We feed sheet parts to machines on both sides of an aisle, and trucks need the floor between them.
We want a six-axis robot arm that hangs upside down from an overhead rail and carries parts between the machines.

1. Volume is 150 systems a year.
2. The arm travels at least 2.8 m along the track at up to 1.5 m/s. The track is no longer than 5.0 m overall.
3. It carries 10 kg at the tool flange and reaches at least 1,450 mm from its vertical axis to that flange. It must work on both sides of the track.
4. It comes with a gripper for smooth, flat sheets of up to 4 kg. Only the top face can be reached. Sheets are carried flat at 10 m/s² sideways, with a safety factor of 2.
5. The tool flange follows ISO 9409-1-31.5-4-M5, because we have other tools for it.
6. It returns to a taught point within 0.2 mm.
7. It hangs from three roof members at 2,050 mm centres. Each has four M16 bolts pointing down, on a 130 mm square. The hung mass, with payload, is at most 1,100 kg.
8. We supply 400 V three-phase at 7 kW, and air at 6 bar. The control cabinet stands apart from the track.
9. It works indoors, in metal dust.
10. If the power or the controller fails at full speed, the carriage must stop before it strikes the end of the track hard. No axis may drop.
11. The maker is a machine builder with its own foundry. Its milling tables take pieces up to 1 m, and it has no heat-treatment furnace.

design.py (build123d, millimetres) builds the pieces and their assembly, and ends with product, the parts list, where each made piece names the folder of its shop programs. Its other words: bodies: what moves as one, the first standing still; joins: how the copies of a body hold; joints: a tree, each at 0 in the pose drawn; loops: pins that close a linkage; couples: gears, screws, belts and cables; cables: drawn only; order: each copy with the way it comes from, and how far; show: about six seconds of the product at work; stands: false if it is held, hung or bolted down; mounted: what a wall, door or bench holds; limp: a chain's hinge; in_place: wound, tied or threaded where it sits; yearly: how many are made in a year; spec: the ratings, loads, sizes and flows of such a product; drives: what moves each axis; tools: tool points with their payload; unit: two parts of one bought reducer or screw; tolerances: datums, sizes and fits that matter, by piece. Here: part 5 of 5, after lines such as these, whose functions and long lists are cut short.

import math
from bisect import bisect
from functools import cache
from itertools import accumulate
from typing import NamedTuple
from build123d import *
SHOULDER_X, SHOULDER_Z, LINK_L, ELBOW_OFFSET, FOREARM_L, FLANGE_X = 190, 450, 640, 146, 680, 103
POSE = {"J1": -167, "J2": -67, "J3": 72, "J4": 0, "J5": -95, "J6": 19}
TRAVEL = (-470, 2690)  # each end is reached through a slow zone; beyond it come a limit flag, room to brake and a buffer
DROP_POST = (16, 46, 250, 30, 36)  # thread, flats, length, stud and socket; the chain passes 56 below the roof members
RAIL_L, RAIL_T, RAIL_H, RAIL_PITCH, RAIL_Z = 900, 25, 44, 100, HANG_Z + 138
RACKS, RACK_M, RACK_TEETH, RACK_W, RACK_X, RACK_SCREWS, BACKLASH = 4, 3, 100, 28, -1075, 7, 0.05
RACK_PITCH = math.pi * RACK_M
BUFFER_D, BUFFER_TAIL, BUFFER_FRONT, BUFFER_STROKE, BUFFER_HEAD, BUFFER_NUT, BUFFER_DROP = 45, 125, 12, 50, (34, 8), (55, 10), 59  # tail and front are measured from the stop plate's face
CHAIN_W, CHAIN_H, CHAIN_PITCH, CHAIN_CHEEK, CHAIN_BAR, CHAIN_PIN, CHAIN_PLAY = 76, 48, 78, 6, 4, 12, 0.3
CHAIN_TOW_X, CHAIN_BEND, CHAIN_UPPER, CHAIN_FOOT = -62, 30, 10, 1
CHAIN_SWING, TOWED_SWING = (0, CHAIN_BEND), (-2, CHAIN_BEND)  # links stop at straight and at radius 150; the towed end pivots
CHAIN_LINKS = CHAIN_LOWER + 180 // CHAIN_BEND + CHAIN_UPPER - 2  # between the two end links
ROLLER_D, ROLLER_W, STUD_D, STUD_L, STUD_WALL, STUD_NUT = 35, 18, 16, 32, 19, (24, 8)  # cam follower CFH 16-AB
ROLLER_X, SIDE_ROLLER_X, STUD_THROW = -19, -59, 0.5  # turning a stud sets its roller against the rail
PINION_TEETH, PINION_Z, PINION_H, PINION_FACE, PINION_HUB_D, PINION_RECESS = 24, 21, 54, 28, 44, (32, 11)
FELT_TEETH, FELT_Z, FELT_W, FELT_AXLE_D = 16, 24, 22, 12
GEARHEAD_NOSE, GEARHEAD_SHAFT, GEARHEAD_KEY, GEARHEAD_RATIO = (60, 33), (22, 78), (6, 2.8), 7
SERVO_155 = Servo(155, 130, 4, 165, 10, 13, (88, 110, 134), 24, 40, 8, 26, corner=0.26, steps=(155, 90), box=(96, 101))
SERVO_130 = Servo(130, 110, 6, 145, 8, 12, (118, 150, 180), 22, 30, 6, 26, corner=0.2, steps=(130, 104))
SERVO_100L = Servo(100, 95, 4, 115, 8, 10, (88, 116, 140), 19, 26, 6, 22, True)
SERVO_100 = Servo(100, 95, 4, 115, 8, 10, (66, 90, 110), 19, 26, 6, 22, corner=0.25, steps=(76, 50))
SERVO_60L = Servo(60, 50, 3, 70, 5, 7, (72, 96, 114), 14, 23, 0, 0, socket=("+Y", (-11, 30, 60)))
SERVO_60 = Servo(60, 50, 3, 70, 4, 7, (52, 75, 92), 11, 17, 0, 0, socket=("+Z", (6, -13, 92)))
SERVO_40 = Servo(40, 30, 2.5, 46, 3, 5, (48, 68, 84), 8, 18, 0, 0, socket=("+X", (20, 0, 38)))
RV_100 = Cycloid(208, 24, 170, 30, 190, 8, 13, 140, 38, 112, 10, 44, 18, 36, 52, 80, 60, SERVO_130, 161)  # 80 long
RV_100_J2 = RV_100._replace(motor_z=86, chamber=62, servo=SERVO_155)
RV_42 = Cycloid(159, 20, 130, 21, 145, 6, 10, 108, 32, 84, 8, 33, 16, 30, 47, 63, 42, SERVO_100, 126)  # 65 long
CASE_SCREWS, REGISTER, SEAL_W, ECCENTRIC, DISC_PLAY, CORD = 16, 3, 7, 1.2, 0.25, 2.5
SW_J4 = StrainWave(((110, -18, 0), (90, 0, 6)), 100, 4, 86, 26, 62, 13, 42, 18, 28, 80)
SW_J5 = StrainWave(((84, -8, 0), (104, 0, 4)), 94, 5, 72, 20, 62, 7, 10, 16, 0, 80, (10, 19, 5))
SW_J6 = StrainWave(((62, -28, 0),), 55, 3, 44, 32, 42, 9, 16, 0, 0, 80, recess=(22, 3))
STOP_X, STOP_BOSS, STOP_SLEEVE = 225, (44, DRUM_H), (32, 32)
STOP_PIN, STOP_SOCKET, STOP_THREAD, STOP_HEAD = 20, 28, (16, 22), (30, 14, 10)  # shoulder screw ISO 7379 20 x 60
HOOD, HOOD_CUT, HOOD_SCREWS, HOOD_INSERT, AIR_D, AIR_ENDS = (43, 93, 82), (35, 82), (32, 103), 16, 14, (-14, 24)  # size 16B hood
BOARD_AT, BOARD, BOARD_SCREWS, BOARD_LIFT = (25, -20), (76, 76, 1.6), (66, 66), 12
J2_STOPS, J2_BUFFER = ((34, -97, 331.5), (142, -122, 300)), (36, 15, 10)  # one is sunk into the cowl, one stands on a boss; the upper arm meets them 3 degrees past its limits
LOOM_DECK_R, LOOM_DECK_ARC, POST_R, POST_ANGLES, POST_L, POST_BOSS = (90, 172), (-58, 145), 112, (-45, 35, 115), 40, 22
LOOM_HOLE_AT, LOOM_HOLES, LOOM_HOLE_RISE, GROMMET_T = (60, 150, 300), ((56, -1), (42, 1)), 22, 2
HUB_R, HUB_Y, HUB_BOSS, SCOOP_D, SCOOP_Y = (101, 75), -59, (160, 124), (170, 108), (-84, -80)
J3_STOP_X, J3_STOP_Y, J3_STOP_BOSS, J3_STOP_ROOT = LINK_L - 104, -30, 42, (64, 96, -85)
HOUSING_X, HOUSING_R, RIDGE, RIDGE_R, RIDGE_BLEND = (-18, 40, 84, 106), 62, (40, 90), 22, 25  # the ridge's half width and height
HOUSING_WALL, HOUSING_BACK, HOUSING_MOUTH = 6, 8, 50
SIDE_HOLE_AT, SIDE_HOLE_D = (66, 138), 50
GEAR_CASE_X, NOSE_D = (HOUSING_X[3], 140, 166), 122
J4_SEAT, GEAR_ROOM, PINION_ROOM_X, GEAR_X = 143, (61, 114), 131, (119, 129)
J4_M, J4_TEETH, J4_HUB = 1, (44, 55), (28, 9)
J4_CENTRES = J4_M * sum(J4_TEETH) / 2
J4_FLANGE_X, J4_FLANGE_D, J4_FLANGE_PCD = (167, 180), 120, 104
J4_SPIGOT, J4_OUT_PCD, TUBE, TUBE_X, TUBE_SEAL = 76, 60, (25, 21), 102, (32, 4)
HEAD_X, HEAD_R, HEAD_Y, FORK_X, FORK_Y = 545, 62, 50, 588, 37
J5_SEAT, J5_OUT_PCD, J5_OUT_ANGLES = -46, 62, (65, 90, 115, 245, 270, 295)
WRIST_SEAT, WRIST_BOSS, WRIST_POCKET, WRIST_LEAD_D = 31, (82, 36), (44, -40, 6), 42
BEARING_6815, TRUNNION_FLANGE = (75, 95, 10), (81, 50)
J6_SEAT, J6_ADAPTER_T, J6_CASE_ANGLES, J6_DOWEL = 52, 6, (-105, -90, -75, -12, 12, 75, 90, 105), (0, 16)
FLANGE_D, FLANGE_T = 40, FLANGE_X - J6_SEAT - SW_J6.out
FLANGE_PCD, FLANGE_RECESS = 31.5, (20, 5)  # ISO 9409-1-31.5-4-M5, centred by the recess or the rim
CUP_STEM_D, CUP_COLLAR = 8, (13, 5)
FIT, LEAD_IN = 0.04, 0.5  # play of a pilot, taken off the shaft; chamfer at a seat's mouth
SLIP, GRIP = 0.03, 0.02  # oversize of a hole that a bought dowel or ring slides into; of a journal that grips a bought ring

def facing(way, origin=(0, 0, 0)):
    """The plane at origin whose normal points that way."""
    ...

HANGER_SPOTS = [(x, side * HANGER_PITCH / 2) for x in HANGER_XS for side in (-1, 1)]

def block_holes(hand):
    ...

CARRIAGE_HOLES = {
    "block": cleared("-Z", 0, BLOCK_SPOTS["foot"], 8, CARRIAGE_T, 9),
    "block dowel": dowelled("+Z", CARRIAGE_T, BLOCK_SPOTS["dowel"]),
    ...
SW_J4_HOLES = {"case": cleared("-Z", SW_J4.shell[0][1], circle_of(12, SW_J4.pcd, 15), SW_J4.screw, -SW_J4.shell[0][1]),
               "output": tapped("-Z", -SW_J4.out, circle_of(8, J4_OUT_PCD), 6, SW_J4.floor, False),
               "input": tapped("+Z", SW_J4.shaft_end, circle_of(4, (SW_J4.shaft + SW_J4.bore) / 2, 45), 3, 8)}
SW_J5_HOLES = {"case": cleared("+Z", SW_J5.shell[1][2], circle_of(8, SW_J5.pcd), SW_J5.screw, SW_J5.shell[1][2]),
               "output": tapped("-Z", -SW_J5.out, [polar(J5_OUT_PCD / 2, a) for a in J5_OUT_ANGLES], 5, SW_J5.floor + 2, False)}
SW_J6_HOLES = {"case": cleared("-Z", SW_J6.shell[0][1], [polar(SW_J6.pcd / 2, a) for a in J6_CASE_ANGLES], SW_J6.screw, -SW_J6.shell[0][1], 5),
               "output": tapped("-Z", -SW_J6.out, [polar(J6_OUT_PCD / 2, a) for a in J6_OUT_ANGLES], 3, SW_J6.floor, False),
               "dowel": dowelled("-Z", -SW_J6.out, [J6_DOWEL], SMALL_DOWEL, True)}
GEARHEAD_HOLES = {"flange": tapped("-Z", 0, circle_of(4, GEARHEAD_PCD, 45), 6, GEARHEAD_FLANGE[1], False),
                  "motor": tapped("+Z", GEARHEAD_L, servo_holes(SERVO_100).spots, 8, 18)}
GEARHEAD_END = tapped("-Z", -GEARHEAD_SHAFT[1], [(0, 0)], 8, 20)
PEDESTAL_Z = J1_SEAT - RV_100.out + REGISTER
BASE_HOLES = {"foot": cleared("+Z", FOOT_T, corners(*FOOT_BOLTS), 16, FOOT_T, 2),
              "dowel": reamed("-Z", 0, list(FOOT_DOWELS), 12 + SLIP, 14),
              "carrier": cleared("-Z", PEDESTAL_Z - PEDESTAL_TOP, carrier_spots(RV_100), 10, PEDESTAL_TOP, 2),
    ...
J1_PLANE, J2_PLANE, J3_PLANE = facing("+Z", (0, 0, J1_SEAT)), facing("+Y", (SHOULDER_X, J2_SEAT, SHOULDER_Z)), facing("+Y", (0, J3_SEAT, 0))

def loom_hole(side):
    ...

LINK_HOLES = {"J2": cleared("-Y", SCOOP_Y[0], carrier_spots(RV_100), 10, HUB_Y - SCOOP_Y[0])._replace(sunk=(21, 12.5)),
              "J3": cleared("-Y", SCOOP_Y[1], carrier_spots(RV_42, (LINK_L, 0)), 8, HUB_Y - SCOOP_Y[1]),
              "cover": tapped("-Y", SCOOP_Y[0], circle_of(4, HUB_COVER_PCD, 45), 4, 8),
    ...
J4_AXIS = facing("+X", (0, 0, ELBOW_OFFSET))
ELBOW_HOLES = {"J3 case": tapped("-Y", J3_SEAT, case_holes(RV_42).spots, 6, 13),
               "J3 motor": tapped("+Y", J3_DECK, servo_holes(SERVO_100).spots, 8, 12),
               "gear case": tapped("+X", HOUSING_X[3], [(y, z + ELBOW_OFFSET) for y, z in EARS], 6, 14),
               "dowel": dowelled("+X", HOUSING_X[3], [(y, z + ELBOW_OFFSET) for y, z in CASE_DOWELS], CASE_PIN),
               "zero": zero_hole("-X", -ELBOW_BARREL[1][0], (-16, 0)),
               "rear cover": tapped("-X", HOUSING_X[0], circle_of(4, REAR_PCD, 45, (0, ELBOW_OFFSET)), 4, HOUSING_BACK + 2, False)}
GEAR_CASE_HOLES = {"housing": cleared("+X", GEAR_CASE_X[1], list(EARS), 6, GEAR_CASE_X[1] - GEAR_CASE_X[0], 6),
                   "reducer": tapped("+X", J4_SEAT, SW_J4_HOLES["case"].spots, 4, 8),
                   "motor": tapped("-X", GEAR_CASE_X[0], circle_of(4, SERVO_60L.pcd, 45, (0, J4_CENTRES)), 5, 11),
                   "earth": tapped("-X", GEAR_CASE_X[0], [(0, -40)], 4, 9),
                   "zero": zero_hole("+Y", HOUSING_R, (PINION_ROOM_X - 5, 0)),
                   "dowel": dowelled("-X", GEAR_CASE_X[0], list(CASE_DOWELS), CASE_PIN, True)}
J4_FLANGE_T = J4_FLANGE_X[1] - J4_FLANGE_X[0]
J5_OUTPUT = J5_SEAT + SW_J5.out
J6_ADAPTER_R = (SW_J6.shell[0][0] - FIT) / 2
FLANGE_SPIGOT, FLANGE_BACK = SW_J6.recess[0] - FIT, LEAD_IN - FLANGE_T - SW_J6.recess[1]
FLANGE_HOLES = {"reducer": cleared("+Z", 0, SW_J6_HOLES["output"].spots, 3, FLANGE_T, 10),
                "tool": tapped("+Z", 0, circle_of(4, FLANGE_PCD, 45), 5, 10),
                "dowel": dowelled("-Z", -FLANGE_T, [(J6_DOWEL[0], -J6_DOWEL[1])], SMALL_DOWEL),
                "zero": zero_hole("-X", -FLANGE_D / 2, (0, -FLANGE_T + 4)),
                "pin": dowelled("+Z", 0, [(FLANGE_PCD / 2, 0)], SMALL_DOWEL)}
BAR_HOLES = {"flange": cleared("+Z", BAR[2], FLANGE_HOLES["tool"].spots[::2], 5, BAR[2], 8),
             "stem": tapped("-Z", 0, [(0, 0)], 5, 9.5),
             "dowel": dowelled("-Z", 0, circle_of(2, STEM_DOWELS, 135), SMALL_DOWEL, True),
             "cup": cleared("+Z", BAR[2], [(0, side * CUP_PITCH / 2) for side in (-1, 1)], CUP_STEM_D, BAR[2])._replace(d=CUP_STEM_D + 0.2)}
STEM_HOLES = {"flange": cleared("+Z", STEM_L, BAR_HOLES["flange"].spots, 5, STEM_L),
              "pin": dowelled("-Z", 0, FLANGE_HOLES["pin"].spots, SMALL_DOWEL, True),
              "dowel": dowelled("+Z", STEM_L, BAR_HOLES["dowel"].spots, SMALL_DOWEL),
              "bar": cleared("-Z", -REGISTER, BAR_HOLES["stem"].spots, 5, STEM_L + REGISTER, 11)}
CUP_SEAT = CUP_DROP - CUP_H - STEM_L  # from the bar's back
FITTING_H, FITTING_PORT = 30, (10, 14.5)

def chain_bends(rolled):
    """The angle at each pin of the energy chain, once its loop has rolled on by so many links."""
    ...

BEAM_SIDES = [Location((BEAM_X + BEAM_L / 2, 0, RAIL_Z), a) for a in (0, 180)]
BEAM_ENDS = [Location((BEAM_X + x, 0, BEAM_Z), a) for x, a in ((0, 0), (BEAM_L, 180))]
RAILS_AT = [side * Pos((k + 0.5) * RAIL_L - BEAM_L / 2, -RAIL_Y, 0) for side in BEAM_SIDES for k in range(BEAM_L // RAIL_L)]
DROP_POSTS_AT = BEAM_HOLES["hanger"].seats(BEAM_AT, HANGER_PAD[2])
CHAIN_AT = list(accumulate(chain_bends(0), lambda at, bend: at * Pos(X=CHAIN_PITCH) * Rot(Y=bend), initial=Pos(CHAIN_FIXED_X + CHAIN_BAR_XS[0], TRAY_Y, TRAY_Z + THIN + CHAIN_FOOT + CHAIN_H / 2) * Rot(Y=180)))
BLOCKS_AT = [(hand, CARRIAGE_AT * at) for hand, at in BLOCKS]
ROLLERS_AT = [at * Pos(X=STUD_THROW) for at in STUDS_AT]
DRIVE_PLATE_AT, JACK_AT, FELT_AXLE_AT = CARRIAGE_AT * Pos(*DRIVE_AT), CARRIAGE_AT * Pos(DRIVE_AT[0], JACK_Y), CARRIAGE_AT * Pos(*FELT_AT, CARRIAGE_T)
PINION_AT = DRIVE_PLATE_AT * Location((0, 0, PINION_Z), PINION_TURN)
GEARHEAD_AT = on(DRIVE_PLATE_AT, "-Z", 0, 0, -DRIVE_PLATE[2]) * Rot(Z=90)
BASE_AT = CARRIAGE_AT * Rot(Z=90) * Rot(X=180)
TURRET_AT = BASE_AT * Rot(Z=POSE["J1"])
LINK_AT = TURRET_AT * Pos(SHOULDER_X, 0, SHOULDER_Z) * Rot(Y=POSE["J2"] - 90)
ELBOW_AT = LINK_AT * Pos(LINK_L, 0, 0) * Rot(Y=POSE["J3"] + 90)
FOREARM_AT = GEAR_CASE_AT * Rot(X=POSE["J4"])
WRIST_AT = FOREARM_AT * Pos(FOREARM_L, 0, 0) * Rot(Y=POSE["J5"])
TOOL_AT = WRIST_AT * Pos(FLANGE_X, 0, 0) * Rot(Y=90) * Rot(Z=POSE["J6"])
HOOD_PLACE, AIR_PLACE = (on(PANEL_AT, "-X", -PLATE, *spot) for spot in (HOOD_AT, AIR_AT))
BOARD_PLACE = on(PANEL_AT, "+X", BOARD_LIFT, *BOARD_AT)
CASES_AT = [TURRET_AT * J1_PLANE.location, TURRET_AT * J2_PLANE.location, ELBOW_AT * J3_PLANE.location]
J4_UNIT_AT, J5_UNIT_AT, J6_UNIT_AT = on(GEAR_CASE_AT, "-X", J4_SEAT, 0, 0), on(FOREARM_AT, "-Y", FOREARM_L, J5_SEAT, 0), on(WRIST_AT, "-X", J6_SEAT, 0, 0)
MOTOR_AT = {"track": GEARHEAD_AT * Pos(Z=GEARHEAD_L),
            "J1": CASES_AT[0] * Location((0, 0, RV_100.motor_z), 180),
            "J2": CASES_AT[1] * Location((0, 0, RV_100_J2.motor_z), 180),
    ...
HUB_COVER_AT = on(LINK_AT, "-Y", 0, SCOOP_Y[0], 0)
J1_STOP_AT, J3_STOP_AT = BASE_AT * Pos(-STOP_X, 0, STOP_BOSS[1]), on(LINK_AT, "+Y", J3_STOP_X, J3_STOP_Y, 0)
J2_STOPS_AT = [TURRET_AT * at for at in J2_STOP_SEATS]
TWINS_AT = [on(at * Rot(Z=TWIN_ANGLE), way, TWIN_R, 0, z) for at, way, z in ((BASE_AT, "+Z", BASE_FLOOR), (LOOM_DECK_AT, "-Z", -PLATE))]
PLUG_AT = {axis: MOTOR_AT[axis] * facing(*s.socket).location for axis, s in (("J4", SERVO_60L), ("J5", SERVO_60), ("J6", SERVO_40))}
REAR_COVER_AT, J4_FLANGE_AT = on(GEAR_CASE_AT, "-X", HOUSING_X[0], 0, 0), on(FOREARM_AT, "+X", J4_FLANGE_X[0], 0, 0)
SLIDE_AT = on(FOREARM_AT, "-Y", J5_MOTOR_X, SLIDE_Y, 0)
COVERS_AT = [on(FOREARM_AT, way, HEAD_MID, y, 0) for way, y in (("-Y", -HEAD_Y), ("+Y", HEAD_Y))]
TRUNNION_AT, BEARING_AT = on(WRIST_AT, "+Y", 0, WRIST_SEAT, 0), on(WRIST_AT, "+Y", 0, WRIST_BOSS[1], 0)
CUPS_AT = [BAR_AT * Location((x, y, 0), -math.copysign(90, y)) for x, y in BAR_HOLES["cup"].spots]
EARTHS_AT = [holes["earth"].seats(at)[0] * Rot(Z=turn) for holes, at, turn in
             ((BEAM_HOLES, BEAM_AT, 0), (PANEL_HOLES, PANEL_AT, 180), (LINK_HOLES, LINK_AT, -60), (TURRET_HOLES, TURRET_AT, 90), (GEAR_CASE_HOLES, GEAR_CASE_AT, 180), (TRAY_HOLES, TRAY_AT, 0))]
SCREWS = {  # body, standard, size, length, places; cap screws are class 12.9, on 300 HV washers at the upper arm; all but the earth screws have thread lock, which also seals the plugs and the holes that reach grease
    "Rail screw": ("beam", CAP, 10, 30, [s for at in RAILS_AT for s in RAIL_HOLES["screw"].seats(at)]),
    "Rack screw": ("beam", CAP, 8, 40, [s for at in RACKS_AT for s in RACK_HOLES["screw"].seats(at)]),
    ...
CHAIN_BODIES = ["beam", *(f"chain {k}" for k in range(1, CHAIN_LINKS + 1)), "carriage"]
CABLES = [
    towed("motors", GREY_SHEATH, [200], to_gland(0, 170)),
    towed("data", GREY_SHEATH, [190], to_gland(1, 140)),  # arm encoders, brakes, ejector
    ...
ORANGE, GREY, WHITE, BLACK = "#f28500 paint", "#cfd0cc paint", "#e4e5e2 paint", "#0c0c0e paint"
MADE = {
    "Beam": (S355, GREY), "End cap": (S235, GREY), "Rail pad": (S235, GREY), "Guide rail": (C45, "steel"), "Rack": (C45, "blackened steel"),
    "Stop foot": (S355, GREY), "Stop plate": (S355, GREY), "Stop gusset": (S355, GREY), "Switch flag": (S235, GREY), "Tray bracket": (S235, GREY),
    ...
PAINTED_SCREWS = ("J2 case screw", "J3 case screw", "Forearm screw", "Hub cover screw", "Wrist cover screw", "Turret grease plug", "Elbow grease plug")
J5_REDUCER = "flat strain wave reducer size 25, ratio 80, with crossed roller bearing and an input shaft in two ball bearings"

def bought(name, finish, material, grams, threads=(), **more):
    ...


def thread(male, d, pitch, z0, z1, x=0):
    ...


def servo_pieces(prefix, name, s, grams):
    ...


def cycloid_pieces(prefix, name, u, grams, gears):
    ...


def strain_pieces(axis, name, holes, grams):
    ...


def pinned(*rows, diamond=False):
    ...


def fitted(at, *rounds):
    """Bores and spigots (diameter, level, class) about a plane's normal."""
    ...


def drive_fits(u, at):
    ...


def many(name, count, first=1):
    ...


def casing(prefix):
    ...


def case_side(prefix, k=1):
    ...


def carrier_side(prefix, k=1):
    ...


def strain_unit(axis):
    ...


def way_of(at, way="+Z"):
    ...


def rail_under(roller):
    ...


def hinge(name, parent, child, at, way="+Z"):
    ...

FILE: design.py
def put(copies, at=None, way="+Z", travel=60):
    return {"put": [copies] if isinstance(copies, str) else copies, **({"from": way_of(at, way), "travel": travel} if at is not None else {})}


def screwed(name, part=slice(None)):
    """One step for each way that the screws come from."""
    steps = {}
    for k, at in list(enumerate(SCREWS[name][4], 1))[part]:
        steps.setdefault(tuple(round(v, 3) for v in way_of(at)), put([], at, travel=SCREWS[name][3] + 15))["put"].append(f"{name}-{k}")
    return list(steps.values())


def from_the_side(name, centre, piece=None):
    """Screws, or their washers, that are brought in toward an axis before they go down their holes."""
    steps = []
    for k, at in enumerate(SCREWS[name][4], 1):
        way, out = Vector(way_of(at)), at.position - centre.position
        steps.append({"put": [f"{piece or name}-{k}"], "path": [list(way * (SCREWS[name][3] + 10)), list((out - way * out.dot(way)).normalized() * 120)]})
    return steps


def group(name, *steps):
    return {"group": name, "steps": list(steps)}


def cycloid_steps(axis, reducer, k, size, at):
    """Seal, reducer and motor of J1, J2 or J3 go onto their housing."""
    return [put(f"{size} input seal-{k}", at),
            group(f"{axis} reducer", put(case_side(reducer, k) + carrier_side(reducer, k)), put(f"{size} O-ring-{k}", at, travel=30)),
            put(f"@{axis} reducer", at, "-Z", 200), *screwed(f"{axis} case screw"),
            group(f"{axis} motor", put([*casing(f"{axis} servo"), f"{axis} servo rotor-1"]), put(f"{axis} input gear-1", at, "-Z"), *screwed(f"{axis} input gear screw")),
            put(f"@{axis} motor", at, travel=250), *screwed(f"{axis} motor screw")]


def block_steps(k):
    hand, at = BLOCKS_AT[k]
    end, steps = "+X" if hand > 0 else "-X", [put(f"Roller block {'right' if hand > 0 else 'left'}-{k % 2 + 1}")]
    for n in (3 * k + 3, 3 * k + 1, 3 * k + 2):
        follower, lock = put([f"Cam follower stud-{n}", f"Cam follower roller-{n}"], ROLLERS_AT[n - 1], travel=130), f"Cam follower nut-{n}"
        steps += [follower, put(lock, at, "-Y")] if n % 3 else [put(lock, at, "-Y"), follower]
    steps += [put(f"Catch plate-{k + 1}", at, end), *screwed("Catch plate screw", slice(2 * k, 2 * k + 2)), put(f"Rail wiper-{k + 1}", at, end),
              put(f"Wiper retainer-{k + 1}", at, end), *screwed("Wiper screw", slice(2 * k, 2 * k + 2))]
    return [group(f"block {k + 1}", *steps), put(f"@block {k + 1}", at)]


def stop_steps(k):
    at = BEAM_ENDS[k]
    return [group(f"stop {k + 1}", put(f"Stop foot-{k + 1}"), put(f"Stop plate-{k + 1}", at, "-Z"), put(f"Stop gusset-{k + 1}", at, "-X", 90), group(f"buffer {k + 1}", put(f"Buffer-{k + 1}"), put(f"Buffer nut-{2 * k + 1}", at, "+X", 90)), put(f"@buffer {k + 1}", at, "+X", 150), put(f"Buffer nut-{2 * k + 2}", at, "-X", 130)),
            put(f"@stop {k + 1}", at, "-Z"), *screwed("Stop screw", slice(4 * k, 4 * k + 4))]


WORLD, BASE_PINS, BLOCK_PINS = Location(), ["Base dowel-1", "Base diamond pin-1"], many("Block dowel", 4) + many("Block diamond pin", 4)
CASE_PINS = ["Gear case dowel-1", "Gear case diamond pin-1"]
ROLLERS = range(1, len(ROLLERS_AT) + 1)
BODIES = {
    "beam": ["Beam-1"],
    "carriage": ["Carriage plate-1", *BLOCK_PINS, *many("Roller block right", 2), *many("Roller block left", 2), *many("Cam follower stud", 12), *many("Cam follower nut", 12), *many("Catch plate", 4), *many("Rail wiper", 4), *many("Wiper retainer", 4),
                 *many("Proximity switch", 3), "Sensor box-1", "Chain towed end-1", "Tow bracket-1", "Cable clamp-1", "Lubricator bracket-1", "Lubricator-1", "Grease distributor-1", "Felt pinion axle-1", "Drive plate-1",
                 *many("Drive plate washer", 4), "Jack bar-1", "Gearhead case-1", *casing("Track servo"), "Base-1", *BASE_PINS, *many("Base washer", 4), "J1 stop buffer-1", "J1 stop screw-1", "Conduit clamp-1", "Carrier dowel-1", "J1 felt ring-1", "Panel gasket-1", "Connector panel-1",
                 "Motor connector-1", "Air bulkhead union-1", "Air bulkhead nut-1", *many("Board standoff", 4), "Battery board-1", "Earth terminal-2", *carrier_side("Reducer 100")],
    **{f"roller {k}": [f"Cam follower roller-{k}"] for k in ROLLERS},
    **{body: [f"Chain link-{k}"] for k, body in enumerate(CHAIN_BODIES[1:-1], 1)},
    "track pinion": ["Track pinion-1", "Gearhead carrier-1", "Pinion washer-1"],
    "track rotor": ["Track servo rotor-1", "Gearhead sun-1"],
    "felt pinion": ["Felt pinion-1"],
    "turret": ["Turret-1", *many("J2 stop buffer", 2), *many("Deck post", 3), "Loom deck-1", "Conduit clamp-2",
               "Earth terminal-4", "Loom grommet-1", "Lead grommet-1", *case_side("Reducer 100"), *case_side("Reducer 100", 2), *casing("J1 servo"), *casing("J2 servo"), *many("Large O-ring", 2), *many("Large input seal", 2)],
    "J1 rotor": ["J1 servo rotor-1", "J1 input gear-1"],
    "J2 rotor": ["J2 servo rotor-1", "J2 input gear-1"],
    "upper arm": ["Upper arm-1", *many("Carrier dowel", 2, 2), *many("J2 carrier washer", 12), *many("J3 carrier washer", 12), "J3 stop buffer-1", "J3 stop screw-1",
                  "Hub cover-1", "Earth terminal-3", *carrier_side("Reducer 100", 2), *carrier_side("Reducer 42")],
    "elbow": ["Elbow housing-1", "Elbow grommet-1", *case_side("Reducer 42"), *casing("J3 servo"), "Small O-ring-1", "Small input seal-1", "Rear cover-1", "Vacuum ejector-1", "Gear case-1", *CASE_PINS,
              *casing("J4 servo"), "J4 servo plug-1", "J4 circular spline-1", "Tube seal-1", "Earth terminal-5"],
    "J3 rotor": ["J3 servo rotor-1", "J3 input gear-1"],
    "J4 rotor": ["J4 servo rotor-1", "J4 pinion-1"],
    "J4 input": ["J4 wave generator-1", "J4 gear-1"],
    "forearm": ["Forearm-1", "J4 flexspline-1", "J4 flange-1", "Cable tube-1", "Tube liner-1", "J5 servo plug-1", "J5 input bearing-1", *many("Wrist cover", 2), "Motor slide-1", *casing("J5 servo"), "Belt-1", "J5 circular spline-1", "Wrist bearing outer ring-1"],
    "J5 rotor": ["J5 servo rotor-1", "Motor pulley-1"],
    "J5 input": ["J5 wave generator-1", "Wrist pulley-1"],
    "wrist": ["Wrist body-1", "J5 flexspline-1", "Trunnion-1", "Wrist bearing inner ring-1", "J6 adapter-1", *casing("J6 servo"), "J6 servo plug-1", "J5 input bearing-2", "J6 circular spline-1"],
    "J6 rotor": ["J6 servo rotor-1", "J6 wave generator-1"],
    "tool": ["Tool flange-1", "J6 flexspline-1", "Tool dowel-1", "Tool stem-1", "Gripper bar-1", *many("Cup stem", 2), "Tool flange dowel-1", *many("Gripper bar dowel", 2), *many("Suction cup", 2), *many("Hose fitting", 2)],
}

WRIST_STEPS = [
    put("Wrist body-1"),
    group("J6 motor", put("J6 adapter-1"), put([*casing("J6 servo"), "J6 servo rotor-1"], MOTOR_AT["J6"]), *screwed("J6 motor screw")),
    put("@J6 motor", WRIST_AT, "+X", 130), put(strain_unit("J6"), WRIST_AT, "+X"), *screwed("J6 case screw"),
    group("tool flange", put("Tool flange-1"), put("Tool flange dowel-1", TOOL_AT, "-Z"), put("Tool dowel-1", TOOL_AT)), put("@tool flange", TOOL_AT), *screwed("Tool flange screw")]
FOREARM_STEPS = [
    put("Forearm-1"), group("wrist", *WRIST_STEPS), put("@wrist", FOREARM_AT, "+X", 150),
    put(strain_unit("J5") + many("J5 input bearing", 2), J5_UNIT_AT), *screwed("J5 case screw"),
    group("trunnion", put("Trunnion-1"), put(["Wrist bearing inner ring-1", "Wrist bearing outer ring-1"], TRUNNION_AT, "-Z")), put("@trunnion", TRUNNION_AT), *screwed("Trunnion screw"),
    put("Wrist pulley-1", J5_UNIT_AT), *screwed("Wrist pulley set screw"),
    group("J5 motor", put("Motor slide-1"), put([*casing("J5 servo"), "J5 servo rotor-1"], MOTOR_AT["J5"]), *screwed("J5 motor screw"), put("Motor pulley-1", SLIDE_AT), *screwed("Motor pulley set screw")),
    put("@J5 motor", SLIDE_AT, travel=130), put("Belt-1", SLIDE_AT), *screwed("Slide screw"),
    put("J5 servo plug-1", PLUG_AT["J5"]), put("J6 servo plug-1", PLUG_AT["J6"]), put("Wrist cover-1", COVERS_AT[0]), put("Wrist cover-2", COVERS_AT[1]), *screwed("Wrist cover screw")]
J4_STEPS = [
    put("Gear case-1"), put("Tube seal-1", J4_UNIT_AT), put("Earth terminal-5", EARTHS_AT[4]), *screwed("Elbow earth screw"),
    group("J4 reducer", put(strain_unit("J4")), put("J4 gear-1", J4_UNIT_AT), *screwed("J4 gear screw")), put("@J4 reducer", J4_FLANGE_AT, travel=80), *screwed("J4 case screw"),
    group("J4 output", put("J4 flange-1"), put("Cable tube-1", J4_FLANGE_AT, travel=100), put("Tube liner-1", J4_FLANGE_AT, travel=100)), put("@J4 output", J4_FLANGE_AT, travel=100), *screwed("J4 flange screw"),
    group("J4 motor", put([*casing("J4 servo"), "J4 servo rotor-1"]), put("J4 pinion-1", J4_FLANGE_AT), *screwed("J4 pinion set screw")), put("@J4 motor", J4_UNIT_AT), *screwed("J4 motor screw"), put("J4 servo plug-1", PLUG_AT["J4"], travel=100)]
ELBOW_STEPS = [
    put("Elbow housing-1"), put("Elbow grommet-1", ELBOW_AT, "-Y"), *cycloid_steps("J3", "Reducer 42", 1, "Small", CASES_AT[2]), *screwed("Elbow grease plug"),
    put(CASE_PINS, J4_FLANGE_AT), group("J4 drive", *J4_STEPS), put("@J4 drive", J4_FLANGE_AT, travel=150), *screwed("Gear case screw"),
    put("Rear cover-1", REAR_COVER_AT), *screwed("Rear cover screw"), put("Vacuum ejector-1", REAR_COVER_AT), *screwed("Ejector screw")]
PANEL_STEPS = [
    put("Connector panel-1"), put("Motor connector-1", HOOD_PLACE), *screwed("Connector screw"),
    put("Air bulkhead union-1", HOOD_PLACE), put("Air bulkhead nut-1", BOARD_PLACE), put("Earth terminal-2", EARTHS_AT[1]), *screwed("Panel earth screw"),
    put(many("Board standoff", 4), BOARD_PLACE), put("Battery board-1", BOARD_PLACE), *screwed("Board screw")]

ARM_STEPS = [
    put("Base-1"), put("J1 felt ring-1", BASE_AT), put("J1 stop buffer-1", BASE_AT), put("J1 stop screw-1", BASE_AT, travel=100), put("Carrier dowel-1", BASE_AT), put("Conduit clamp-1", BASE_AT, travel=260), *screwed("Base clamp screw"),
    group("turret", put("Turret-1"), put("Loom grommet-1", TURRET_AT * loom_hole(-1).location), put("Lead grommet-1", TURRET_AT * loom_hole(1).location), put("Earth terminal-4", EARTHS_AT[3]), *screwed("Turret earth screw"),
          *cycloid_steps("J1", "Reducer 100", 1, "Large", CASES_AT[0]), *cycloid_steps("J2", "Reducer 100", 2, "Large", CASES_AT[1]), *screwed("Turret grease plug"),
          *[put(f"J2 stop buffer-{k}", at) for k, at in enumerate(J2_STOPS_AT, 1)],
          put(many("Deck post", 3), TURRET_AT, "-Z"), put("Loom deck-1", TURRET_AT, "-Z"), *screwed("Loom deck screw"), put("Conduit clamp-2", TWINS_AT[1]), *screwed("Deck clamp screw")),
    put("@turret", BASE_AT, travel=100), *screwed("J1 carrier screw"),
    group("upper arm", put("Upper arm-1"), put(many("Carrier dowel", 2, 2), J3_STOP_AT), put("J3 stop buffer-1", J3_STOP_AT), put("J3 stop screw-1", J3_STOP_AT, travel=100)),
    put("@upper arm", LINK_AT, "-Y", 250), put(many("J2 carrier washer", 12), HUB_COVER_AT, travel=100), *screwed("J2 carrier screw"), put("Hub cover-1", HUB_COVER_AT, travel=100), *screwed("Hub cover screw"),
    group("elbow", *ELBOW_STEPS), put("@elbow", LINK_AT, "+Y", 100), put(many("J3 carrier washer", 12), HUB_COVER_AT, travel=100), *screwed("J3 carrier screw"), put("Earth terminal-3", EARTHS_AT[2], travel=100), *screwed("Arm earth screw"),
    group("forearm", *FOREARM_STEPS), put("@forearm", J4_FLANGE_AT), *from_the_side("Forearm screw", J4_FLANGE_AT),
    put("Panel gasket-1", HOOD_PLACE), group("panel", *PANEL_STEPS), put("@panel", HOOD_PLACE), *screwed("Panel screw")]
CARRIAGE_STEPS = [
    put("Carriage plate-1"), put(BLOCK_PINS, WORLD), *[step for k in range(4) for step in block_steps(k)], *screwed("Block screw"),
    put([*many("Proximity switch", 3), "Sensor box-1"], WORLD), *screwed("Switch screw"), put(["Felt pinion axle-1", "Felt pinion-1"], WORLD), put(BASE_PINS, WORLD, "-Z")]
DRIVE_STEPS = [
    put("Drive plate-1"), put(["Gearhead case-1", "Gearhead carrier-1", "Gearhead sun-1"], GEARHEAD_AT, travel=110), *screwed("Gearhead screw"),
    put([*casing("Track servo"), "Track servo rotor-1"], GEARHEAD_AT), *screwed("Track motor screw"),
    put("Track pinion-1", WORLD), put("Pinion washer-1", WORLD), *screwed("Pinion screw")]
GRIPPER_STEPS = [put("Tool stem-1"), put(many("Gripper bar dowel", 2), TOOL_AT), put("Gripper bar-1", TOOL_AT), *screwed("Tool stem screw")]
for k in (1, 2):
    GRIPPER_STEPS += [put([f"Cup stem-{k}", f"Suction cup-{k}"], TOOL_AT), put(f"Hose fitting-{k}", TOOL_AT, "-Z")]

YIELDING = CHAIN_BODIES[-2], CHAIN_BODIES[1 - CHAIN_UPPER]
STATIONS = [(0, 0, 0, 0, 0, 0, 0), (-1, 70, 47, -66, 0, 19, -24), (-1, 70, 32, -25, 0, -7, -24), (10, 180, 75, -60, 45, 30, 120), (0, 0, 0, 0, 0, 0, 0)]  # chain links rolled, J1 to J6


def tow_reach(rolled):
    """How far along the track the chain's towed end then lies from its first pin."""
    return -CHAIN_PITCH * sum(math.cos(math.radians(angle)) for angle in accumulate(chain_bends(rolled)))


def travel(start, end):
    """From one station to the next; the chain's loop rolls on by quarters of a link, at half the carriage's speed."""
    count = max(4 * abs(end[0] - start[0]), 1)
    for k in range(1, count + 1):
        rolled, *angles = (a + (b - a) * k / count for a, b in zip(start, end))
        links = {body: now - drawn for body, now, drawn in zip(CHAIN_BODIES[1:-1], chain_bends(rolled)[1:], chain_bends(0)[1:]) if body not in YIELDING}
        share = (math.acos(1 - 2 * k / count) - math.acos(1 - 2 * (k - 1) / count)) / math.pi
        yield {"move": {"track": tow_reach(rolled) - tow_reach(0), **dict(zip(POSE, angles)), **links}, "seconds": round(share * (0.9 + 0.04 * count), 3), "steady": count > 1}


J5_AXIS = facing("+Y", (FOREARM_L, 0, 0))
FITS = {
    "Carriage plate": pinned(CARRIAGE_HOLES["dowel"], CARRIAGE_HOLES["block dowel"], diamond=True),
    "Roller block right": pinned(block_holes(1)["dowel"], diamond=True), "Roller block left": pinned(block_holes(-1)["dowel"], diamond=True),
    "Drive plate": fitted(Plane.XY, (GEARHEAD_NOSE[0], -7, "H7")),
    "Base": pinned(BASE_HOLES["dowel"], BASE_HOLES["carrier dowel"], diamond=True) + fitted(Plane.XY, (RV_100.carrier, PEDESTAL_Z - 2, "H7")) + fitted(Plane((-STOP_X, 0, 0)), (STOP_PIN, STOP_BOSS[1] - 10, "H7")),
    "Turret": drive_fits(RV_100, J1_PLANE) + drive_fits(RV_100_J2, J2_PLANE),
    "Upper arm": pinned(LINK_HOLES["dowel"], diamond=True) + [fit for x, d, y in ((0, RV_100.carrier, HUB_Y + 1), (LINK_L, RV_42.carrier, HUB_Y + 1), (J3_STOP_X, STOP_PIN, J3_STOP_Y - 10)) for fit in fitted(facing("+Y", (x, 0, 0)), (d, y, "H7"))],
    "Elbow housing": pinned(ELBOW_HOLES["dowel"], diamond=True) + drive_fits(RV_42, J3_PLANE) + fitted(J4_AXIS, (HOUSING_MOUTH, HOUSING_X[0] + 2, "H8")),
    "Gear case": pinned(GEAR_CASE_HOLES["dowel"], diamond=True) + fitted(Plane.YZ, (SW_J4.shell[1][0], J4_SEAT - 3, "H7"), (TUBE_SEAL[0], GEAR_CASE_X[0] + 2, "H8")) + fitted(facing("+X", (0, 0, J4_CENTRES)), (SERVO_60L.pilot, GEAR_CASE_X[0] + 2, "H7")),
    "J4 flange": fitted(Plane.XY, (SW_J4.hub, 1, "H7"), (TUBE[0], 8, "H7"), (J4_SPIGOT - FIT, J4_FLANGE_T + 1, "h7")),
    "Forearm": fitted(Plane.YZ, (J4_SPIGOT, J4_FLANGE_X[1] + 2, "H7")) + fitted(J5_AXIS, (SW_J5.shell[0][0], J5_SEAT + 3, "H7"), (BEARING_6815[1] + SLIP, HEAD_Y - 6, "H7")),
    "Wrist body": fitted(facing("+Y"), (SW_J5.hub, J5_OUTPUT - 3, "H7"), (SW_J5.hub, WRIST_SEAT + 2, "H7")) + fitted(Plane.YZ, (SW_J6.shell[0][0], J6_SEAT + 10, "H7")),
    "Trunnion": fitted(Plane.XY, (SW_J5.hub - FIT, 3, "h7"), (BEARING_6815[0] + GRIP, 10, "h6")),
    "J6 adapter": fitted(Plane.XY, (2 * J6_ADAPTER_R, 3, "h7"), (SERVO_40.pilot, 3, "H7")),
    "Tool flange": pinned(FLANGE_HOLES["pin"], FLANGE_HOLES["dowel"]) + fitted(Plane.XY, (FLANGE_D, -3, "h7"), (FLANGE_RECESS[0], -3, "H7"), (FLANGE_SPIGOT, -FLANGE_T - 1, "h7")),
    "Tool stem": pinned(STEM_HOLES["pin"], STEM_HOLES["dowel"]) + fitted(Plane.XY, (FLANGE_RECESS[0] - FIT, -1, "h7")),
    "Gripper bar": pinned(BAR_HOLES["dowel"]),
}

product = {
    "name": "Overhead track with an inverted six-axis robot arm and suction gripper",
    "yearly": 150,
    "pieces": {
        **{name: {"folder": name.lower().replace(" ", "_"), "material": material, "finish": finish} for name, (material, finish) in MADE.items()},
        **{name: {"bought": f"{standard} M{size}x{length}", "finish": ORANGE if name in PAINTED_SCREWS else "blackened steel"} for name, (_, standard, size, length, _) in SCREWS.items()},
        **servo_pieces("J2 servo", "AC servo motor 155 mm, 400 V 2.3 kW 3000 rpm, absolute encoder, 24 V brake 15 N m", SERVO_155, (5600, 2400, 1600, 450)),
        **servo_pieces("J1 servo", "AC servo motor 130 mm, 400 V 2 kW 3000 rpm, absolute encoder, 24 V brake 12 N m", SERVO_130, (5000, 2100, 1500, 400)),
        **servo_pieces("Track servo", "AC servo motor 100 mm, 400 V 1.5 kW 3000 rpm, absolute encoder, 24 V brake 8 N m", SERVO_100L, (3100, 1150, 900, 250)),
        **servo_pieces("J3 servo", "AC servo motor 100 mm, 400 V 1 kW 3000 rpm, absolute encoder, 24 V brake 8 N m", SERVO_100, (2400, 900, 850, 250)),
        **servo_pieces("J4 servo", "AC servo motor 60 mm, 230 V 400 W 3000 rpm, absolute encoder, 24 V brake 1.5 N m", SERVO_60L, (900, 340, 350, 70)),
        **servo_pieces("J5 servo", "AC servo motor 60 mm, 230 V 200 W 3000 rpm (6000 at most), absolute encoder, 24 V brake 1.3 N m", SERVO_60, (560, 220, 330, 70)),
        **servo_pieces("J6 servo", "AC servo motor 40 mm, 230 V 100 W 3000 rpm (6000 at most), absolute encoder, 24 V brake 0.35 N m", SERVO_40, (280, 100, 150, 40)),
        **cycloid_pieces("Reducer 100", "two-stage cycloidal reducer RV-100N class, ratio 161, 1000 N m, with angular contact main bearings and output seal", RV_100, (3900, 450, 4000, 1400, 320), {"J1": 130, "J2": 190}),
        **cycloid_pieces("Reducer 42", "two-stage cycloidal reducer RV-42N class, ratio 126, 412 N m, with angular contact main bearings and output seal", RV_42, (1550, 270, 2000, 560, 160), {"J3": 85}),
        **strain_pieces("J4", "hollow-shaft strain wave reducer size 25, ratio 80, with crossed roller bearing", SW_J4_HOLES, (620, 760, 290)),
        **strain_pieces("J5", J5_REDUCER, SW_J5_HOLES, (330, 300, 190)), "J5 input bearing": bought(J5_REDUCER, "steel", "steel", 6),
        **strain_pieces("J6", "cup-type strain wave reducer size 17, ratio 80, in a slim case with crossed roller bearing, output tapped 6 x M3 on 31 mm to order", SW_J6_HOLES, (350, 130, 95)),
        **{f"Gearhead {part}": bought("planetary gearbox 80 mm, ratio 7, 110 N m", finish, "steel", grams, threads) for part, finish, grams, threads in
           (("case", "aluminium", 2900, GEARHEAD_HOLES["motor"].threads() + GEARHEAD_HOLES["flange"].threads()), ("carrier", "steel", 1150, GEARHEAD_END.threads()), ("sun", "steel", 210, ()))},
        "Cam follower stud": bought("cam follower CFH 16-AB, 35 x 18, sealed needle bearing, eccentric stud with a hexagon socket at each end", "steel", "steel", 95, [thread(True, STUD_D, 1.5, 17 - STUD_L, -STUD_L, -STUD_THROW)]),
        "Cam follower roller": bought("cam follower CFH 16-AB, 35 x 18, sealed needle bearing, eccentric stud with a hexagon socket at each end", "blackened steel", "steel", 80),
        "Cam follower nut": bought("thin nut M16x1.5", "zinc steel", "steel", 18, [thread(False, STUD_D, 1.5, 0, STUD_NUT[1])]),
        "Felt pinion": bought("felt lubricating pinion, module 3, 16 teeth, on its axle", "grey felt", "felt", 15),
        "Felt pinion axle": bought("felt lubricating pinion, module 3, 16 teeth, on its axle", "zinc steel", "steel", 90, [thread(True, 8, 1.25, 0, -11)]),
        "Wrist bearing outer ring": bought("ball bearing 6815-2RS, 75 x 95 x 10", "steel", "steel", 70),
        "Wrist bearing inner ring": bought("ball bearing 6815-2RS, 75 x 95 x 10", "steel", "steel", 80),
        "Drop post": bought("hexagon spacer M16 x 250, 46 across flats, male and female, steel C45, turned to order", "zinc steel", "steel", 3590,
                            [thread(True, 16, 2, 0, -DROP_POST[3]), thread(False, 16, 2, DROP_POST[2], DROP_POST[2] - DROP_POST[4])]),
        "Buffer": bought("hydraulic shock absorber M45x1.5, stroke 50 mm, 650 J a stroke, self-adjusting for 300 to 400 kg, with positive stop", "blackened steel", "steel", 1300, [thread(True, BUFFER_D, 1.5, BUFFER_FRONT, -BUFFER_TAIL)]),
        "Buffer nut": bought("lock nut M45x1.5", "blackened steel", "steel", 80, [thread(False, BUFFER_D, 1.5, 0, BUFFER_NUT[1])]),
        **{f"Chain {part}": bought("energy chain 76 x 48, pitch 78, R150, two cross bars a link, pre-cambered, self-supporting over 2.2 m, with end links", "black plastic", "PA6-GF30", 95) for part in ("fixed end", "link", "towed end")},
        "Sensor box": bought("passive distributor for three 24 V sensors, M8 sockets", "black plastic", "PBT-GF30", 60),
        "Proximity switch": bought("inductive proximity switch, 24 V PNP, normally closed, 8 mm, flush type", "black plastic", "PBT-GF30", 70),
        "Conduit clamp": bought("twin clamp for two 30 mm conduits, with steel sleeve and cover plate", "black plastic", "PA6", 60),
        "Deck post": bought("hexagon spacer M6 x 40, male and female", "zinc steel", "steel", 26, [thread(True, 6, 1, 0, -10), thread(False, 6, 1, POST_L, POST_L - 14)]),
        "Tray clamp nut": {"bought": "ISO4032 M4"}, "Tray earth nut": {"bought": "ISO4032 M4"},
        "Lubricator": bought("single-point lubricator 150 ml, G1/4", "white plastic", "PA6", 260, [thread(True, 13, 1.337, 0, -13)]),
        "Grease distributor": bought("grease metering block with hose nipple, G1/4", "black plastic", "aluminium", 70, [thread(False, 13, 1.337, 0, -13)]),
        **{f"{axis} stop buffer": bought("polyurethane stop sleeve 20 x 32 x 32 on a steel liner", "grey rubber", "steel", 35) for axis in ("J1", "J3")},
        **{f"{axis} stop screw": bought("shoulder screw ISO 7379 20 x 60, M16, class 12.9", "blackened steel", "steel", 250, [thread(True, 16, 2, -STOP_SOCKET, -STOP_SOCKET - STOP_THREAD[1])]) for axis in ("J1", "J3")},
        "J2 stop buffer": bought("polyurethane buffer 36 x 15, 95 Shore A, on a steel plate with M8 stud", "#c8781e rubber", "TPU", 35, [thread(True, 8, 1.25, 0, -J2_BUFFER[2])]),
        "Motor connector": bought("modular connector size 16B, 20 power contacts 500 V 16 A and 42 signal contacts, housing and hood", "#707274 paint", "aluminium", 520),
        "Air bulkhead union": bought("push-in bulkhead union for 6 mm hose", "nickel", "brass", 35, [thread(True, AIR_D, 1, 0, -14)]),
        "Air bulkhead nut": bought("lock nut M14x1", "nickel", "brass", 3, [thread(False, AIR_D, 1, 0, 4)]),
        "Board standoff": bought("hexagon spacer M3 x 12, male and female", "nickel", "brass", 2, [thread(True, 3, 0.5, 0, -4), thread(False, 3, 0.5, BOARD_LIFT, 4)]),
        "Earth terminal": bought("crimp ring terminal M4 for 2.5 mm2, toothed", "nickel", "copper", 1),
        "Large O-ring": bought(f"ORING {RV_100.pilot - 4}x{CORD}", "black rubber", "rubber NBR", 3),
        "Small O-ring": bought(f"ORING {RV_42.pilot - 4}x{CORD}", "black rubber", "rubber NBR", 2),
        "Large input seal": bought("radial shaft seal 36 x 52 x 7", "brown rubber", "rubber FKM", 14),
        "Small input seal": bought("radial shaft seal 30 x 47 x 7", "brown rubber", "rubber FKM", 12),
        **{f"{name} grommet": bought(f"grommet strip for a {d} mm hole", "black rubber", "rubber EPDM", 8) for name, d in (("Loom", LOOM_HOLES[0][0]), ("Lead", LOOM_HOLES[1][0]), ("Elbow", SIDE_HOLE_D))},
        "Tube seal": bought("radial shaft seal 25 x 32 x 4", "black rubber", "rubber NBR", 3),
        "J1 felt ring": bought("self-adhesive felt ring 350 x 362, 4 mm thick, squeezed to 3 mm", "grey felt", "felt", 6),
        "Panel gasket": bought("flat gasket 1.5 mm, cut to the connector panel", "black rubber", "rubber NBR", 17),
        "Tube liner": bought("PTFE tube 21.2 x 19, cut to length", "white plastic", "PTFE", 12),
        "Vacuum ejector": bought("compact vacuum ejector with 24 V suction valve, 24 V blow-off valve, check valve and vacuum switch", "#9aa0a2 paint", "aluminium", 280),
        "Belt": bought("toothed belt HTD 385-5M-9", "black rubber", "rubber CR", 14),
        "Suction cup": bought("suction cup 50 mm on a hollow M8 stem with collar", "black rubber", "rubber NBR", 20),
        "Cup stem": bought("suction cup 50 mm on a hollow M8 stem with collar", "nickel", "steel", 52, [thread(True, CUP_STEM_D, 1.25, 4, -8)]),
        "Hose fitting": bought("push-in fitting with side outlet, M8 female, 4 mm hose", "nickel", "brass", 20, [thread(False, CUP_STEM_D, 1.25, 0, 10)]),
        "Base diamond pin": bought("diamond dowel pin 12 n6 x 30, hardened and ground", "steel", "steel", 21),
        **{name: bought("diamond dowel pin 8 n6 x 20, hardened and ground", "steel", "steel", 6) for name in ("Block diamond pin", "Carrier dowel")},
        "Gear case diamond pin": bought("diamond dowel pin 5 n6 x 16, hardened and ground", "steel", "steel", 2),
        "Pinion washer": bought("shaft end washer 8.4 x 30 x 3", "blackened steel", "steel", 15),
        "Tray nut": {"bought": "ISO4032 M6"}, "Chain anchor nut": {"bought": "ISO4032 M6"},
        "Drive plate washer": {"bought": "ISO7089 M8"}, "Base washer": {"bought": "ISO7089 M16", "finish": "blackened steel"},
        "Base dowel": {"bought": "ISO2338 12x24"}, "Gear case dowel": {"bought": "ISO2338 5x16"}, "Tool dowel": {"bought": "ISO2338 5x10"},
        "Block dowel": {"bought": "ISO2338 8x20"}, "Tool flange dowel": {"bought": "ISO2338 5x10"}, "Gripper bar dowel": {"bought": "ISO2338 5x10"},
        "J2 carrier washer": {"bought": "ISO7089 M10", "finish": "blackened steel"}, "J3 carrier washer": {"bought": "ISO7089 M8", "finish": "blackened steel"},
    },
    "bodies": {body: copies + [copy for name, row in SCREWS.items() if row[0] == body for copy in many(name, len(row[4]))] for body, copies in BODIES.items()},
    "joins": [
        *[[copy, "Beam-1", "weld"] for copy in [*many("Rail pad", 2), *many("Rail ledge", 2), "Rack pad-1", "Rack shoulder-1", *many("End cap", 2), *many("Hanger pad", len(HANGER_SPOTS))]],  # MIG fillets
        *[[f"Stop {a}-{k}", f"Stop {b}-{k}", "weld"] for k in (1, 2) for a, b in (("plate", "foot"), ("gusset", "foot"), ("gusset", "plate"))],
        *[[copy, "Carriage plate-1", "press"] for copy in BASE_PINS + BLOCK_PINS],
        *[[f"Carrier dowel-{k}", link, "press"] for k, link in enumerate(("Base-1", "Upper arm-1", "Upper arm-1"), 1)],
        *[[copy, "Tool stem-1", "press"] for copy in many("Gripper bar dowel", 2)], ["Tool flange dowel-1", "Tool flange-1", "press"], ["Tube liner-1", "Cable tube-1", "press"],
        *[[copy, "Turret-1", "press"] for copy in [*many("Large input seal", 2), "Loom grommet-1", "Lead grommet-1"]],
        *[[copy, "Elbow housing-1", "press"] for copy in ["Small input seal-1", "Elbow grommet-1", *CASE_PINS]],
        ["Tube seal-1", "Gear case-1", "press"], ["Cable tube-1", "J4 flange-1", "press"], ["Tool dowel-1", "Tool flange-1", "press"],
        ["J1 felt ring-1", "Base-1", "glue"],  # its own adhesive
        ["Wrist bearing inner ring-1", "Trunnion-1", "press"], ["Wrist bearing outer ring-1", "Forearm-1", "glue"],  # retaining compound of medium strength
    ],
    "joints": [
        {"name": "track", "type": "slide", "on": "beam", "moves": "carriage", "at": [0, 0, RAIL_Z], "axis": [1, 0, 0], "range": list(TRAVEL)},
        hinge("J1", "carriage", "turret", CASES_AT[0]),
        hinge("J2", "turret", "upper arm", LINK_AT, "+Y"),
        hinge("J3", "upper arm", "elbow", ELBOW_AT, "+Y"),
        hinge("J4", "elbow", "forearm", J4_FLANGE_AT),
        hinge("J5", "forearm", "wrist", WRIST_AT, "+Y"),
        hinge("J6", "wrist", "tool", TOOL_AT),
        hinge("track pinion", "carriage", "track pinion", PINION_AT),
        hinge("track rotor", "carriage", "track rotor", MOTOR_AT["track"], "-Z"),
        hinge("felt pinion", "carriage", "felt pinion", FELT_AXLE_AT * Pos(Z=FELT_Z)),
        hinge("J1 rotor", "turret", "J1 rotor", MOTOR_AT["J1"]),
        hinge("J2 rotor", "turret", "J2 rotor", MOTOR_AT["J2"]),
        hinge("J3 rotor", "elbow", "J3 rotor", MOTOR_AT["J3"]),
        hinge("J4 input", "elbow", "J4 input", J4_UNIT_AT, "-Z"),
        hinge("J4 rotor", "elbow", "J4 rotor", MOTOR_AT["J4"], "-Z"),
        hinge("J5 input", "forearm", "J5 input", J5_UNIT_AT, "-Z"),
        hinge("J5 rotor", "forearm", "J5 rotor", MOTOR_AT["J5"]),
        hinge("J6 rotor", "wrist", "J6 rotor", MOTOR_AT["J6"], "-Z"),
        *[hinge(f"roller {k}", "carriage", f"roller {k}", at * Pos(Z=ROLLER_W / 2)) for k, at in zip(ROLLERS, ROLLERS_AT)],
        *[{**hinge(a, b, a, at, "-Y"), "range": [end - bend for end in (TOWED_SWING if b == "carriage" else CHAIN_SWING)], "limp": b != "carriage"}
          for a, b, at, bend in zip(CHAIN_BODIES[1:], CHAIN_BODIES[2:], CHAIN_AT[2:], chain_bends(0)[1:])][::-1],
    ],
    "couples": [
        {"follows": "track pinion", "drive": "track", "ratio": 360 / (RACK_PITCH * PINION_TEETH), "between": ["Track pinion-1", "Rack-1"]},  # it runs in all four racks in turn
        {"follows": "track rotor", "drive": "track pinion", "ratio": GEARHEAD_RATIO, "between": ["Gearhead sun-1", "Gearhead carrier-1"], "unit": True},
        {"follows": "felt pinion", "drive": "track pinion", "ratio": -PINION_TEETH / FELT_TEETH, "between": ["Felt pinion-1", "Track pinion-1"]},
        {"follows": "J1 rotor", "drive": "J1", "ratio": -RV_100.ratio, "between": ["J1 input gear-1", "Reducer 100 eccentric shaft-1"], "unit": True},
        {"follows": "J2 rotor", "drive": "J2", "ratio": RV_100.ratio, "between": ["J2 input gear-1", "Reducer 100 eccentric shaft-4"], "unit": True},
        {"follows": "J3 rotor", "drive": "J3", "ratio": -RV_42.ratio, "between": ["J3 input gear-1", "Reducer 42 eccentric shaft-1"], "unit": True},
        {"follows": "J4 input", "drive": "J4", "ratio": -SW_J4.ratio, "between": ["J4 wave generator-1", "J4 flexspline-1"], "unit": True},
        {"follows": "J4 rotor", "drive": "J4 input", "ratio": -J4_TEETH[1] / J4_TEETH[0], "between": ["J4 pinion-1", "J4 gear-1"]},
        {"follows": "J5 input", "drive": "J5", "ratio": -SW_J5.ratio, "between": ["J5 wave generator-1", "J5 flexspline-1"], "unit": True},
        {"follows": "J5 rotor", "drive": "J5 input", "between": ["Motor pulley-1", "Wrist pulley-1"], "belt": "Belt-1"},
        {"follows": "J6 rotor", "drive": "J6", "ratio": -SW_J6.ratio, "between": ["J6 wave generator-1", "J6 flexspline-1"], "unit": True},
        *[{"follows": f"roller {k}", "drive": "track", "between": [f"Cam follower roller-{k}", rail_under(at)], "friction": True} for k, at in zip(ROLLERS, ROLLERS_AT)],
    ],

    "drives": [
        {"joint": "track", "by": ["Track servo stator-1", "Track servo rotor-1"], "rated": 880, "peak": 2600, "speed": 1500, "brake": True},
        {"joint": "J1", "by": ["J1 servo stator-1", "J1 servo rotor-1"], "rated": 820, "peak": 2400, "speed": 110, "brake": True},
        {"joint": "J2", "by": ["J2 servo stator-1", "J2 servo rotor-1"], "rated": 940, "peak": 2500, "speed": 110, "brake": True},
        {"joint": "J3", "by": ["J3 servo stator-1", "J3 servo rotor-1"], "rated": 320, "peak": 950, "speed": 140, "brake": True},
        {"joint": "J4", "by": ["J4 servo stator-1", "J4 servo rotor-1"], "rated": 63, "peak": 137, "speed": 180, "brake": True},
        {"joint": "J5", "by": ["J5 servo stator-1", "J5 servo rotor-1"], "rated": 44, "peak": 96, "speed": 270, "brake": True},
        {"joint": "J6", "by": ["J6 servo stator-1", "J6 servo rotor-1"], "rated": 18, "peak": 43, "speed": 337, "brake": True},
    ],
    "tools": [{"on": "Tool flange-1", "at": list(TOOL_AT.position), "payload_kg": 10}],
    "loops": [{"between": [CHAIN_BODIES[1], "beam"], "at": list(CHAIN_AT[1].position), "axis": [0, 1, 0]}],
    # The cabinet is left out; its cables end at the tray's far end. On its two-channel stop button the amplifiers brake, the brake rail drops, and the torque goes off once the brakes hold (stop category 1). When mains or controller fail, they hold the axes on stored charge until then. The track's speed limit is 1.65 m/s.
    #   400 V three-phase, by the cabinet's main switch and 16 A fuses, to seven amplifiers; those of J4 to J6 take 230 V. Motor currents, rated and peak, and their cables:
    #     track 3.6 and 11 A: 8 mm lead, 4 x 1 mm2 with a brake pair
    #     J1 4.8 and 14 A, J2 5.5 and 15 A, J3 2.5 and 7.5 A: 16 mm arm cable, 16 A contacts, then leads of 10, 10 and 9 mm with a brake pair
    #     J4 2.8 and 8.5 A, J5 1.6 and 5 A, J6 1 and 3 A: the same arm cable, then hybrid leads of 7, 7 and 6 mm for motor, brake and encoder
    #   Earth: a core in each motor lead, which earths the motor and the link that it is screwed to; beam, tray, connector panel, turret, upper arm and elbow have a 2.5 mm2 wire and a screw of their own
    #   24 V brake rail, 5 A, from the cabinet's safety relay: track brake 0.8 A in its motor lead; arm brakes 3.5 A in all, each with its own fuse and 28 V suppressor on the battery board,
    #     and its own core of the 12 mm cable back to its amplifier's brake output; without drive power the cabinet's hold-to-run selector releases one axis at a time
    #   5 V encoder supply, 0.15 A from each amplifier: 6 mm leads to the track, J1, J2 and J3; the hybrid leads to J4, J5 and J6
    #   3.6 V encoder backup, 0.35 mA, from the cell on the battery board, on a pair in each encoder lead
    #   24 V control, 1 A, from the cabinet: the slowdown and home switch and both limit switches to three inputs of the track amplifier's safety module, by the sensor box and its 6 mm cable;
    #     the ejector's suction and blow-off valves (two outputs) and vacuum switch (one input) by the 12 mm cable and a 4 mm lead
    #   Ends of the track: a flag or a broken lead opens a switch. While the slowdown switch is open, the module allows 0.6 m/s (safely limited speed, IEC 61800-5-2);
    #     above that, or when a limit switch opens, it takes the torque off and drops the track brake, whatever the controller asks
    #   Air, 6 bar: 6 mm hose to the ejector; two 4 mm vacuum hoses to the cups
    "cables": CABLES,
    "order": [  # cables, hoses and grease go in before the covers close, and have no steps
        put("Beam-1"),
        *[put(f"Rail {bar}-{k}", at, "-Y") for k, at in enumerate(BEAM_SIDES, 1) for bar in ("ledge", "pad")], put("Rack shoulder-1", WORLD, "-Z"), put("Rack pad-1", WORLD, "-Z"),
        *[put(f"End cap-{k}", at, "-X") for k, at in enumerate(BEAM_ENDS, 1)], put(many("Hanger pad", len(HANGER_SPOTS)), WORLD),
        *[put(f"{piece}-{k}", at, "-Y") for k, at in enumerate(RAILS_AT, 1) for piece in ("Rail shim", "Guide rail")], *screwed("Rail screw"),
        *[put(copy, WORLD, "-Z") for copy in many("Rack", RACKS)], *screwed("Rack screw"),
        put(many("Switch flag", 2) + many("Slowdown flag", 2), WORLD, "-Z"), *screwed("Flag screw"), put("Earth terminal-1", EARTHS_AT[0]), *screwed("Beam earth screw"),
        put(many("Tray bracket", 4), WORLD, "-Y"), *screwed("Bracket screw"),
        put("Chain tray-1", WORLD, travel=200), put("Tray side-1", WORLD, travel=200), *screwed("Tray screw"), put(many("Tray nut", 8), WORLD, travel=200),
        put("Earth terminal-6", WORLD, travel=200), *screwed("Tray earth screw"), put("Tray earth nut-1", WORLD, "-Z", 30),
        put(many("Drop post", len(DROP_POSTS_AT)), WORLD),
        group("carriage", *CARRIAGE_STEPS), put("@carriage", WORLD, "-X", 1550),
        *stop_steps(0), *stop_steps(1),
        group("track drive", *DRIVE_STEPS), put("@track drive", WORLD, "-Z", 120), put(many("Drive plate washer", 4), WORLD, "-Z", 320), put(many("Drive plate screw", 4), WORLD, "-Z", 320),
        put("Jack bar-1", WORLD, "-Z"), *screwed("Jack bar screw"), *screwed("Jack screw"),
        group("lubricator", put("Lubricator bracket-1"), put("Lubricator-1", WORLD), put("Grease distributor-1", WORLD, "-Z", 100)), put("@lubricator", WORLD, "-Y", 150), *screwed("Lubricator bracket screw"),
        put("Tow bracket-1", WORLD, "-Y", 200), *screwed("Tow bracket screw"),
        # the chain comes snapped together and is laid in whole, not link by link
        *[{"put": [link], "in_place": "opened"} for link in ["Chain fixed end-1", *many("Chain link", CHAIN_LINKS), "Chain towed end-1"]], *screwed("Chain anchor screw"), put(many("Chain anchor nut", 2), WORLD, "-Z", 30), *screwed("Chain tow screw"),
        put("Cable clamp-1", WORLD, "-Y"), *screwed("Cable clamp screw"), put(many("Cable clamp", 2, 2), WORLD, travel=200), *screwed("Tray clamp screw"), put(many("Tray clamp nut", 4), WORLD, "-Z", 30),
        group("arm", *ARM_STEPS), put("@arm", WORLD, "-Z", 400), *from_the_side("Base bolt", BASE_AT, "Base washer"), *from_the_side("Base bolt", BASE_AT),
        group("gripper", *GRIPPER_STEPS), put("@gripper", TOOL_AT), *screwed("Gripper bar screw"),
    ],
    "show": [step for a, b in zip(STATIONS, STATIONS[1:]) for step in travel(a, b)],
    "stands": False,
    "mounted": many("Drop post", len(DROP_POSTS_AT)),
    "tolerances": {name: {"general": "ISO 2768-mK", "features": features} for name, features in FITS.items()},
    "spec": {"grams": 1010000,  # added up from the pieces: track 746 kg, carriage 92 kg, arm 172 kg
             "volts": 400, "watts": 7000, "mates": [["Tool flange-1", f"PCD {FLANGE_PCD}"]],
             "flows": [{"of": "air", "bar": 0.8, "bore": 2.5, "in": list((at * Pos(Z=CUP_SEAT + 6)).position), "out": list((at * Pos(FITTING_PORT[0] - 1, 0, -FITTING_PORT[1])).position)} for at in CUPS_AT]},
}
